**Background**
Biology laboratories store, freeze, spin and ship small samples and reagents in single-use tubes. Loose caps get laid on the bench, swapped or lost. We need a self-standing 1.5 mL screw-cap sample tube with a captive cap. We mould plastic labware.

**Goals**
- Hold 1.5 mL, with room for the 9% that water grows on freezing.
- Show the contents.
- A pipette tip held 0.5 mm off the bottom leaves at most 5 µL.
- Stand unaided on a bench, open or shut.
- Open one-handed in our rack, in under two turns.
- The cap stays attached under a 10 N pull.
- Stay tight at a 95 kPa pressure difference, as air transport asks, when closed to 100 N mm. Survive 250 N mm.

**Constraints**
- 5 million a year.
- At most 2.0 g.
- Hangs in rotor and rack holes of 11.0 to 11.6 mm.
- Our rack's wells have 30 teeth, 12° apart, from 2 to 10 mm below its top. They take a 10.5 mm body with a matching profile of 10.8 mm.
- Stored closed in freezer boxes with 14 mm square cells and 50 mm of clear height.
- Spun at 20,000 x g in a 45° rotor, with contents up to 1.2 g/mL.
- Freezers to -80 °C; autoclaving at 121 °C with the cap loose. Not for liquid nitrogen.
- Wiped with 70% ethanol or bleach.
- Factory cost at most 6 euro cents.
- Our presses inject one plastic per shot, and there is no labour for hand assembly.

## Design

**What the brief fixes**

The 11.0 mm hole limits the body, so volume has to come from height. The heaviest load is the rotor. A full tube weighs about 1.8 g plus 1.5 mL x 1.2 g/mL, or 3.6 g. At 20,000 x g and 45° it pulls with 0.0036 x 9.81 x 20,000 x cos 45° = 500 N along its axis. Pressure is mild: 0.095 MPa over a 9 mm sealing circle lifts the cap with 6 N.

**Standing up without losing the last drop**

1. **A cone inside an open skirt.**
   - A flat floor in a 7.8 mm bore would stand well, but 0.5 mm of liquid on it is 24 µL. A round tip of 1.5 mm radius holds 1 µL at that depth.
   - The tip leads into a cone of 18°, and a skirt round it carries the tube.
   - Filling the space between cone and skirt would add about 0.4 g and break the 2.0 g limit.
   - The skirt is 0.6 mm thick at the foot. The tip hangs 0.8 mm above the bench, so its gate mark does not touch.

2. **Height 44.4 mm.** The bore runs from 7.8 mm at the top of the cone to 8.3 mm near the mouth. That gives 1.72 mL to the brim and 1.65 mL below the closed cap's plug. Frozen, 1.5 mL of water needs 1.64 mL.

3. **Clear medical polypropylene for both mouldings.** It stands 121 °C, ethanol and bleach, and can flex in a thin strap. Polyethylene softens too near 121 °C. Polycarbonate is clearer, but costs more and is attacked by alkaline cleaners such as bleach.

**Sealing within a turn and a half**

4. **An O-ring squeezed on the rim.**
   - A soft seal moulded into the cap needs a second plastic in the same shot, which our presses cannot do.
   - An O-ring of 1.2 mm cord sealing sideways in the 8.3 mm bore needs a groove about 6.4 mm across, behind an 8.1 mm edge. That undercut is 21% of the diameter, too much to strip from a mould.
   - A face seal needs only a small barb, 8.1 mm on a 7.8 mm plug. It strips at 3.7%.

5. **A stock 7.5 x 1.2 mm EPDM ring.** It is stretched 4% on the plug, which places it over the rim's flat. Sealed, it is squeezed by 20%, or 0.24 mm. The space round it is then 1.4 x 0.96 mm, which the 1.13 mm² cord fills to 84%.

6. **One thread start, 2 mm pitch, 11.2 mm across.**
   - The cap travels 3 mm in 1.5 turns; a 1 mm pitch would take three.
   - The flanks overlap by 0.3 mm a side. The lead angle of about 3.3° is well below the friction angle of polypropylene, so the cap does not unwind.

7. **The flange as a last stop.** When sealed, the cap's mouth is 0.26 mm above the flange, so the O-ring is squeezed before the plastic meets. Overtightened by 47°, the cap lands there and squeezes the cord by no more than 42%.

**Keeping the cap without winding up the strap**

8. **A ring that turns on the tube.** A strap fixed to the tube would be wound 1.5 turns round it, about 61 mm at 13 mm diameter. A ring that turns with the cap needs only 13 mm of strap.

9. **Cap, strap and ring in one moulding.** A separate tether would add a tool and an assembly step, which the cost aim does not favour.

10. **Strap 3 mm wide, 0.4 mm thick in the middle, 0.6 mm at the roots, with three folds of 0.25 mm.**
   - Without folds, the shut strap would stand out 5 to 6 mm in a loop. Beside a centred cap, the corner of a 14 mm cell has 9.9 - 1.5 - 6.5 = 1.9 mm for it.
   - The folds lie 0.7 mm from the cap, 4.7 mm from the cap and 1.3 mm from the ring. The strap can so be pressed flat up the side of the shut cap, in two layers that stand out about 1.6 mm.
   - A 10 N pull gives 10 / 0.75 = 13.3 MPa in the folds, under half of polypropylene's yield.
   - The layers are 0.6 mm apart, so the middle fold turns back round 0.3 mm. Its surface strains by about 0.125 / 0.3 = 42%, as in a living hinge.

11. **A snap seat under the flange.** The ring's 10.3 mm lip catches behind a 10.9 mm bead, 0.3 mm a side. Its bore is a cone that opens to 11.2 mm and rides over the bead during assembly. The ring has 0.3 mm of play in height and 0.1 mm a side on the 10.1 mm seat.

**Hanging in the rotor, held in the rack**

12. **A 13 mm flange that rests on the ring, and the ring on the hole's edge.**
    - The seat is the narrowest section in tension: 27.7 mm², so 500 N gives at most 18 MPa against a yield of about 30 MPa.
    - The seat flares to 10.6 mm below the flange, to ease the stress in that corner.
    - The flange bears on the ring over about 18.4 mm², at 27 MPa.

13. **Thirty ribs, 10.8 mm across, on a 10.5 mm barrel.** They match the rack's teeth. At 250 N mm each carries about 1.6 N. Their lower ends are round, to find the gaps.

**Making**

- **Tube:** injection moulded.
  - The core forms bore and rim, so no parting line crosses the seal.
  - Two slides form thread, flange and bead.
  - The barrel tapers by 0.5°, and the ribs run along the pull and end flat at the slides.
- **Cap:** injection moulded with strap and ring flat.
  - A pin leaves the hollow plug first, so the barb can give inwards.
  - A threaded sleeve then unscrews, while ten notches in the cap's mouth stop the cap from turning.
- **O-ring:** bought.

**Assembly, by machine**

1. Press the O-ring over the barb until it lies on the cap's roof.
2. Push the tube, foot first, through the ring until the ring snaps over the bead.
3. Fold the cap over and tighten it to a set torque. Press the strap flat up the cap's side, to set its folds.
4. Leak-test samples and bag.

**Check against the brief**

- Volume with ice: met, 1.65 mL under the plug for 1.64 mL needed. That margin is thin, but the hollow plug gives the ice about 0.08 mL more.
- Visible contents: met, clear polypropylene.
- Residue: met, 1 µL.
- Standing: to be tested. Empty, it should tip at about 10° shut and 6° open. It is better filled in a rack.
- Turns: met, 1.5. One-handed use in the rack: to be tested.
- 10 N on the cap: to be tested. A straight pull gives 13.3 MPa in the strap's folds, but the ring's catch falls to 0.2 mm when pulled off centre, and its hold there is yet to be calculated.
- 95 kPa at 100 N mm: to be tested. The 20% squeeze should take about 90 N mm. EPDM turns stiff well above -80 °C, so the frozen seal needs its own test. If it leaks, the ring must change to a low-temperature silicone.
- 250 N mm: to be tested. If the cap lands on the flange, the cord has more volume than its space and bulges towards the bore.
- Mass: met, 1.8 g.
- Holes: met at nominal size, 10.9 mm at the bead in 11.0 mm. The 0.1 mm left has to cover the moulding scatter.
- Rack profile: met, 10.5 and 10.8 mm, with 30 ribs. Hung on the ring, they lie 2.7 to 8.0 mm below the rack's top, within the teeth's 2 to 10 mm.
- Freezer box: height met, 46.2 mm; cap and flange met, 13 mm. Strap met at nominal size, when pressed flat and turned to a corner of the cell: it reaches 6.5 + 1.6 = 8.1 mm from the axis, where the corner has 9.9 - 1.5 = 8.4 mm. How far the folds spring back is to be tested.
- 20,000 x g: to be tested. Mean stresses are below yield, but the ring's 27 MPa only by a tenth, and the seat's corners see more. Liquid presses 1200 x 9.81 x 20,000 x 0.022 = 5.2 MPa on the cone at the skirt's root, or 5.2 x 3.0 / 0.8 = 19.5 MPa round its free wall. Creep has to be worked out before release; if the ring yields, the flange needs a wider bearing.
- -80 °C: to be tested. Polypropylene is brittle there, so the strap must not be bent while frozen. Unscrewing bends it too, so the tube must thaw before it is opened. The buyer has still to be asked whether that will do.
- 121 °C with the cap loose: the materials stand it, but the fit and seal afterwards are to be tested.
- Ethanol and bleach: met by the materials.
- Cost: not costed. The one-piece cap and stock O-ring serve it, but mouldings, O-ring and assembly must be priced against the 6 cents before tools are ordered.
- Volume and labour: two moulding tools and machine assembly suit 5 million a year.

Three more trade-offs remain. The 0.26 mm gap above the flange is small, and has to cover the scatter of cap, neck and cord. Where cone, skirt and barrel meet, the wall is 2 mm thick and may sink. The ring fills through the strap's 0.25 mm folds, so the cap's mould needs a filling trial.

design.py (build123d, millimetres) builds the pieces and their assembly, and ends with product, the parts list, where each made piece names the folder of its shop programs. Its other words: bodies: what moves as one, the first standing still; joins: how the copies of a body hold; joints: a tree, each at 0 in the pose drawn; after: joints that move first; holds_by: the pair that keeps a setting, or hand, or load; flexible: thin and springy; stops: copies that meet at the end of a range; couples: gears, screws, belts and cables; order: each copy with the way it comes from, and how far; show: about six seconds of the product at work; set: formed after fitting; tube: a soft hose that may be pinched shut; flexes: a piece that bends as the hinge; yearly: how many are made in a year; spec: the ratings, loads, sizes and flows of such a product; turn: leaves its place by turning.

FILE: design.py
import math

from build123d import *


DRAFT, EDGE_R, PLAY, LEAD_IN = 0.5, 0.15, 0.2, 0.5

# Tube: barrel and ribs are those of a standard 1.5 mL screw cap tube; they and the bead enter the 11.0 hole of a rotor or rack
HEIGHT, NECK_D, NECK_H = 44.4, 10.4, 4.7
FLANGE_D, FLANGE_H, FLANGE_R = 13, 1.9, 0.4
SEAT_H, BEAD_D, BEAD_H, BEAD_LAND = 1.2, 10.9, 1.1, 0.4
SEAT_D, SEAT_LAND = 10.1, 0.4  # under the ring
GUSSET_D, GUSSET_R, BLEND_R = 10.6, 0.3, 1.5  # the seat flares into the flange, by which the tube hangs in a rotor
RIBS, RIB_D, RIB_R, RIB_H, RIB_TOP = 30, 10.8, 0.3, 5.3, 34.2
BODY_D, FOOT_D, SKIRT_H, SKIRT_WALL = 10.5, 9.9, 12.6, 0.6
MOUTH_D, CONE_TOP, CONE_ANGLE, CONE_WALL = 8.3, 18.2, 9, 0.8
MOUTH_FLARE = 0.1  # lead-in for the plug
TIP_Z, TIP_R = 0.8, 1.5
FLANGE_TOP = HEIGHT - NECK_H
SEAT_TOP = FLANGE_TOP - FLANGE_H
BEAD_TOP = SEAT_TOP - SEAT_H
BALL_Z = TIP_Z + CONE_WALL + TIP_R

# Thread: the maker's own, single start, right hand. The cap's groove is the neck's ridge with PLAY all round
THREAD_D, PITCH, RIDGE_TURNS = 11.2, 2, 2
THREAD_Z, CREST_W, FLANK, RUN_OUT = 39.4, 0.7, 20, 30
TURNS, SPARE = 1.5, 60  # from the start of the thread to the seal, and the degrees of groove beyond
CAP_BORE, TRAVEL, TIGHT = NECK_D + PLAY, TURNS * PITCH, 360 * TURNS

# Cap, strap and ring: one moulding
CAP_D, CAP_H, CAP_R, LIP_H = 12.6, 6.2, 1, 0.7
GRIPS, GRIP_D = 44, 13
NOTCHES, NOTCH_D, NOTCH_W, NOTCH_H, NOTCH_DRAFT = 10, 12.3, 1.8, 0.3, 5  # the mould holds the cap by these while its core unscrews
ROOF = 0.8
PLUG_D, PLUG_TIP_D, PLUG_WALL, PLUG_H = 7.8, 7.7, 0.5, 2.2
BARB_D, BARB_RAMP = 8.1, 0.3  # keeps the O-ring on the plug
STRAP_T, ROOT_T, LEG, BEND_R, BEND = 0.4, 0.6, 3.9, 2.6, 115
STRAP_W, ROOT_LAP = 3, 0.35
FOLD_T, FOLD_R, CAP_FOLD, RING_FOLD = 0.25, 1, 0.7, 1.3  # thin folds; the outer two lie this far from the cap and the ring
RING_D, RING_H = 13, 0.9
RING_BORE, RING_LAND, RING_MOUTH = SEAT_D + PLAY, 0.2, 11.2  # the cone rides over the bead, the square lip catches behind it
CAP_DEPTH = CAP_H - ROOF
BEND_START = Pos(-GRIP_D / 2 - LEG, 0, LIP_H / 2)
RING_Z = SEAT_TOP - SEAT_H / 2

# Seal: an O-ring stretched on the plug, which the rim squeezes against the roof; the cap lands on the flange only when overtightened
ORING_BORE, CORD, SQUEEZE = 7.5, 1.2, 0.2
SHUT_Z = HEIGHT + CORD * (1 - SQUEEZE) - CAP_DEPTH  # the cap's mouth when sealed
# Pressed flat, the strap stands up from the ring, turns back at this angle of its bend and comes down to the shut cap's lip
MID_FOLD = (BEND - math.degrees((SHUT_Z + LIP_H / 2 - RING_Z + RING_FOLD - CAP_FOLD) / BEND_R)) / 2

NECK_THREAD = {"male": True, "d": THREAD_D, "pitch": PITCH, "from": [0, 0, HEIGHT], "to": [0, 0, FLANGE_TOP]}
CAP_THREAD = {"male": False, "d": THREAD_D, "pitch": PITCH, "from": [0, 0, 0], "to": [0, 0, CAP_DEPTH - CORD]}


def tan(degrees):
    return math.tan(math.radians(degrees))


def corners(sketch, *points):
    return [sketch.vertices().sort_by_distance(point)[0] for point in points]


def rib(length):
    """A drafted grip rib, flat at z = 0 and round at z = length."""
    with BuildPart() as rod:
        with BuildSketch(Plane.XZ) as half:
            Polygon((0, 0), (RIB_R, 0), (RIB_R - abs(length) * tan(DRAFT), length), (0, length), align=None)
            fillet(half.vertices().sort_by(Axis.X)[-2], 0.8 * RIB_R)
        revolve(axis=Axis.Z)
    return rod.part


def cone(radius, top, *rest):
    """Half section of the cone, from its round tip up to the height top, and on through the other points."""
    with BuildSketch() as section:
        with BuildLine():
            tip = CenterArc((0, BALL_Z), radius, -90, 90 - CONE_ANGLE) @ 1
            Polyline(tip, (tip.X + (top - tip.Y) * tan(CONE_ANGLE), top), *rest, (0, BALL_Z - radius))
        make_face()
    return section.sketch


def thread(start, end, play=0):
    """The ridge between two angles, counted from THREAD_Z on the -x side. It runs out at both ends."""
    depth = (THREAD_D - NECK_D) / 2 + EDGE_R
    crest = (CREST_W + play) / 2
    base = crest + depth * tan(FLANK)
    with BuildPart() as ridge:
        for angle in range(int(start), int(end) + 1, RUN_OUT // 2):
            sunk = 0.8 * depth * max(0, 1 - min(angle - start, end - angle) / RUN_OUT) ** 2
            with BuildSketch(Plane.XZ.rotated((0, 0, 180 + angle))):
                with Locations(((THREAD_D + play) / 2 - sunk, THREAD_Z + PITCH * angle / 360)):
                    Polygon((0, -crest), (0, crest), (-depth, base), (-depth, -base), align=None)
        loft()
    return ridge.part


def make_tube():
    neck, flange, seat, bead, body = NECK_D / 2, FLANGE_D / 2, SEAT_D / 2, BEAD_D / 2, BODY_D / 2
    skirt, mouth = FOOT_D / 2 - SKIRT_WALL, MOUTH_D / 2
    blend, gusset = (seat, BEAD_TOP + SEAT_LAND), (GUSSET_D / 2, SEAT_TOP)
    with BuildPart() as tube:
        with BuildSketch(Plane.XZ) as wall:
            Polygon((skirt, 0), (FOOT_D / 2, 0), (body, RIB_TOP),
                    (body, BEAD_TOP - BEAD_H), (bead, BEAD_TOP - BEAD_LAND), (bead, BEAD_TOP), (seat, BEAD_TOP),
                    blend, gusset, (flange, SEAT_TOP), (flange, FLANGE_TOP), (neck, FLANGE_TOP),
                    (neck, HEIGHT), (0, HEIGHT), (0, SKIRT_H), (skirt - SKIRT_H * tan(DRAFT), SKIRT_H), align=None)
            add(cone(TIP_R + CONE_WALL, SKIRT_H, (0, SKIRT_H)))
            add(cone(TIP_R, CONE_TOP, (mouth, HEIGHT - LEAD_IN), (mouth + MOUTH_FLARE, HEIGHT), (0, HEIGHT)), mode=Mode.SUBTRACT)
            fillet(wall.vertices().group_by(Axis.X)[-1], FLANGE_R)
            fillet(corners(wall, gusset), GUSSET_R)
            fillet(corners(wall, blend), BLEND_R)
            fillet(corners(wall, (seat, BEAD_TOP), (neck, FLANGE_TOP), (neck, HEIGHT)), EDGE_R)
            for level in (0, SKIRT_H):
                fillet([v for v in wall.vertices() if abs(v.Y - level) < 0.01], EDGE_R)
        revolve(axis=Axis.Z)
        add(thread(0, 360 * RIDGE_TURNS))
        with Locations((0, 0, RIB_TOP)), PolarLocations(RIB_D / 2 - RIB_R, RIBS):
            add(rib(-RIB_H))
    return tube.part


def cup(plain=False):
    """The ribbed cap with its thread and hollow plug, mouth on z = 0. Plain leaves the thread as a bore of THREAD_D."""
    bore, lip, plug_end, plug_bore = CAP_BORE / 2, GRIP_D / 2, CAP_DEPTH - PLUG_H, PLUG_TIP_D / 2 - PLUG_WALL
    crown, ridge_end = (CAP_D / 2 - CAP_H * tan(DRAFT), CAP_H), 360 * RIDGE_TURNS
    with BuildPart() as shell:
        with BuildSketch(Plane.XZ) as wall:
            Polygon((0, CAP_H), (0, CAP_DEPTH), (plug_bore - PLUG_H * tan(DRAFT), CAP_DEPTH),
                    (plug_bore, plug_end), (PLUG_TIP_D / 2, plug_end), (BARB_D / 2, CAP_DEPTH - CORD - BARB_RAMP),
                    (PLUG_D / 2, CAP_DEPTH - CORD + BARB_RAMP), (PLUG_D / 2, CAP_DEPTH),
                    (bore, CAP_DEPTH), (bore, LEAD_IN), (bore + LEAD_IN, 0),
                    (lip, 0), (lip, LIP_H), (CAP_D / 2, LIP_H), crown, align=None)
            fillet(corners(wall, crown), CAP_R)
            fillet(corners(wall, (lip, 0), (plug_bore, plug_end), (PLUG_TIP_D / 2, plug_end)), EDGE_R)
            fillet(corners(wall, (plug_bore, CAP_DEPTH), (PLUG_D / 2, CAP_DEPTH), (bore, CAP_DEPTH)), EDGE_R)
        revolve(axis=Axis.Z)
        if plain:
            with BuildSketch():
                Circle(THREAD_D / 2)
                Circle(NECK_D / 2, mode=Mode.SUBTRACT)
            extrude(amount=CAP_DEPTH - CORD, mode=Mode.SUBTRACT)
        else:
            # The groove runs out through the mouth, and its lower flank bears under the neck's ridge
            with Locations((0, 0, PLAY / 2 - SHUT_Z - TRAVEL)):
                add(thread(ridge_end - 360, ridge_end + TIGHT + SPARE, PLAY), mode=Mode.SUBTRACT)
        with BuildSketch():
            with PolarLocations((NOTCH_D + CAP_BORE) / 4, NOTCHES, 180 / NOTCHES):
                Rectangle((NOTCH_D - CAP_BORE) / 2, NOTCH_W)
        extrude(amount=NOTCH_H, taper=NOTCH_DRAFT, mode=Mode.SUBTRACT)
        with Locations((0, 0, LIP_H)), PolarLocations(lip - RIB_R, GRIPS):
            add(rib(CAP_H - CAP_R - LIP_H))
    return shell.part


def bend_end(flat, angle=BEND):
    """Where the thin middle of the strap ends, or its place at a smaller angle of the bend."""
    if flat:
        return BEND_START * Pos(-BEND_R * math.radians(angle), 0, 0)
    return BEND_START * Pos(0, 0, -BEND_R) * Rot(0, -angle, 0) * Pos(0, 0, BEND_R)


def ring_place(flat=False):
    return bend_end(flat) * Pos(-LEG - RING_D / 2, 0, 0) * Rot(0, 180, 0)


def make_cap(flat=False, plain=False):
    """Cap, strap and ring. The strap is moulded flat, and keeps a bend once it has been folded."""
    with BuildPart() as leg:
        with BuildSketch(Plane.YZ):
            Rectangle(STRAP_W, STRAP_T)
        with BuildSketch(Plane.YZ.offset(LEG + ROOT_LAP)):
            Rectangle(STRAP_W, ROOT_T)
        loft()
    with BuildPart() as ring:
        with BuildSketch(Plane.XZ) as section:
            Polygon((RING_BORE / 2, -RING_H / 2), (RING_D / 2, -RING_H / 2), (RING_D / 2, RING_H / 2),
                    (RING_MOUTH / 2, RING_H / 2), (RING_BORE / 2, RING_LAND - RING_H / 2), align=None)
            fillet(section.vertices().group_by(Axis.X)[-1], EDGE_R)
        revolve(axis=Axis.Z)
    with BuildPart() as cap:
        with BuildSketch(Plane(BEND_START.position, x_dir=(0, 1, 0), z_dir=(-1, 0, 0))):
            Rectangle(STRAP_W, STRAP_T)
        if flat:
            extrude(amount=BEND_R * math.radians(BEND))
        else:
            revolve(axis=Axis(BEND_START.position - (0, 0, BEND_R), (0, -1, 0)), revolution_arc=BEND)
        with Locations(BEND_START, bend_end(flat) * Rot(0, 0, 180)):
            add(leg.part)
        # Each fold is a pair of round grooves, one from each face
        with Locations(BEND_START * Pos(LEG - CAP_FOLD, 0, 0), bend_end(flat, MID_FOLD), bend_end(flat) * Pos(RING_FOLD - LEG, 0, 0)):
            with Locations((0, 0, FOLD_R + FOLD_T / 2), (0, 0, -FOLD_R - FOLD_T / 2)):
                Cylinder(FOLD_R, 2 * STRAP_W, rotation=(90, 0, 0), mode=Mode.SUBTRACT)
        add([cup(plain), ring_place(flat) * ring.part])
    return cap.part


def make_o_ring():
    # Drawn at its free size; fitted, it is stretched 4% round the plug and lies over the rim's flat
    with BuildPart() as ring:
        Torus((ORING_BORE + CORD) / 2, CORD / 2)
    return ring.part


# The ring sits on the tube's seat, and the strap holds the cap up beside the mouth
CAP_PLACE = Pos(0, 0, RING_Z) * ring_place().inverse()

if __name__ == "__main__":
    assembly = Compound(children=[
        Location() * make_tube(),  # Tube-1
        CAP_PLACE * make_cap(),  # Cap-1
        CAP_PLACE * Pos(0, 0, CAP_DEPTH - CORD / 2) * make_o_ring(),  # O-ring-1
    ])

# Folding the strap stands the cap square on the start of the thread; it is then screwed down by TRAVEL
# The strap bends at its folds and between them, and has no fixed PIVOT
FOLD = 180 - BEND
TOUCH = TIGHT - 360 * CORD * SQUEEZE / PITCH  # the rim meets the O-ring
OPEN, SQUARE = CAP_PLACE.position, Vector(0, 0, SHUT_Z + TRAVEL)
PIVOT = (OPEN + SQUARE) / 2 + Vector(0, 1, 0).cross(SQUARE - OPEN) / 2 / tan(FOLD / 2)
ON_CAP = {"grip": "Cap-1", "at": list((CAP_PLACE * Pos(GRIP_D / 2, 0, CAP_H / 2)).position), "hold": "Tube-1", "source": "worked"}
ON_FLANGE = {"grip": "Tube-1", "at": [0, -FLANGE_D / 2, SEAT_TOP + FLANGE_H / 2], "mate": "tube 1.5 hole", "source": "worked"}
THREAD_AND_SEAL = [["Cap-1", "Tube-1"], ["O-ring-1", "Tube-1"]]

product = {
    "name": "Self-standing 1.5 mL screw cap tube with tethered cap",
    "yearly": 5000000,
    "pieces": {
        "Tube": {"folder": "tube", "material": "PP medical", "finish": "clear", "threads": [NECK_THREAD]},
        # Only the strap and ring flex, and only the strap takes a set; the threaded cup is stiff
        "Cap": {"folder": "cap", "material": "PP medical", "finish": "clear", "threads": [CAP_THREAD], "flexible": True, "set": True},
        "O-ring": {"bought": f"ORING {ORING_BORE}x{CORD}", "material": "rubber EPDM", "finish": "black rubber"},
    },
    # Cap-1 is one moulding that flexes between two bodies: its ring goes with "ring", its cup with "cap" and the O-ring
    "bodies": {"tube": ["Tube-1"], "ring": ["Cap-1"], "cap": ["O-ring-1"]},
    # The O-ring is stretched in behind the barb; the ring snaps 0.3 a side behind the bead, and turns there
    "joins": [["O-ring-1", "Cap-1", "press"], ["Cap-1", "Tube-1", "snap"]],
    "joints": [
        # With the couple, this hinge is the cap's thread: cup and ring turn together, the cup goes down, and the ring stays on its seat
        # While the cap is off, the ring spins freely all round
        {"name": "screw", "type": "hinge", "on": "tube", "moves": "ring", "at": [0, 0, RING_Z], "axis": [0, 0, -1],
         "range": [0, TIGHT], "after": {"strap.turn": FOLD}, "holds_by": ["O-ring-1", "Tube-1"]},
        # From flat, as moulded, to square over the neck; off the neck the strap also twists and bends sideways
        {"name": "strap", "type": "turn-slide", "on": "ring", "moves": "cap", "at": list(PIVOT), "axis": [0, 0, -1], "about": [0, 1, 0],
         "range": {"turn": [-BEND, FOLD], "slide": [0, TRAVEL]}, "flexes": "Cap-1"},
    ],
    "couples": [{"follows": "strap.slide", "drive": "screw", "ratio": PITCH / 360, "between": ["Cap-1", "Tube-1"]}],
    # The rising torque on the seal is the stop, and thread friction under its preload keeps the cap shut
    "stops": [{"joint": "screw", "at": TIGHT, "between": ["O-ring-1", "Tube-1"]}],
    "order": [
        {"group": "cap", "steps": [{"put": ["Cap-1"]}, {"put": ["O-ring-1"], "from": list(-Plane(CAP_PLACE).z_dir), "travel": CAP_H}]},
        {"put": ["@cap"]},
        {"put": ["Tube-1"], "from": [0, 0, 1], "travel": 60},
    ],
    "show": [
        {"move": {"strap.turn": FOLD}, "seconds": 1}, {"move": {"screw": TIGHT}, "seconds": 2},
        {"move": {"screw": 0}, "seconds": 2}, {"move": {"strap.turn": 0}, "seconds": 1},
    ],
    "spec": {
        "mates": [["Tube-1", "tube 1.5"]],
        "wetted": ["Tube-1", "Cap-1", "O-ring-1"], "meets": ["water", "ethanol", "bleach", "autoclave"],
        # Autoclaved with the cap loose, spun in a fixed-angle rotor, and kept out of liquid nitrogen
        "range_c": [-80, 121], "rcf": 20000, "bar": 0.95, "grams": 1.8,
        "loads": [{"in": "Tube-1", "bar": 0.95}],
        "acts": [
            {"act": "tube from hole", **ON_FLANGE, "by": ["weight"], "curve": [[0, 0.04], [BEAD_TOP, 0.04]]},
            {"act": "screw cap open", "joint": "screw", "from": TIGHT, "to": 0, **ON_CAP, "by": THREAD_AND_SEAL,
             "curve": [[TIGHT, 55], [TOUCH, 3], [0, 2]]},
            # The strap pulls hardest while the cap is held square above the rim
            {"act": "let the cap swing aside", "joint": "strap.turn", "from": FOLD, "to": 0, **ON_CAP, "by": ["Cap-1"],
             "curve": [[FOLD, 1], [0.9 * FOLD, 2], [FOLD / 2, -0.6], [0, 0]]},
            {"act": "fold the cap over the neck", "joint": "strap.turn", "from": 0, "to": FOLD, **ON_CAP, "by": ["Cap-1"],
             "curve": [[0, 0], [FOLD / 2, 0.6], [0.9 * FOLD, 2], [FOLD, 1]]},
            {"act": "screw cap close", "joint": "screw", "from": 0, "to": TIGHT, **ON_CAP, "by": THREAD_AND_SEAL,
             "curve": [[0, 2], [TOUCH, 3], [TIGHT, 90]]},
        ],
    },
}
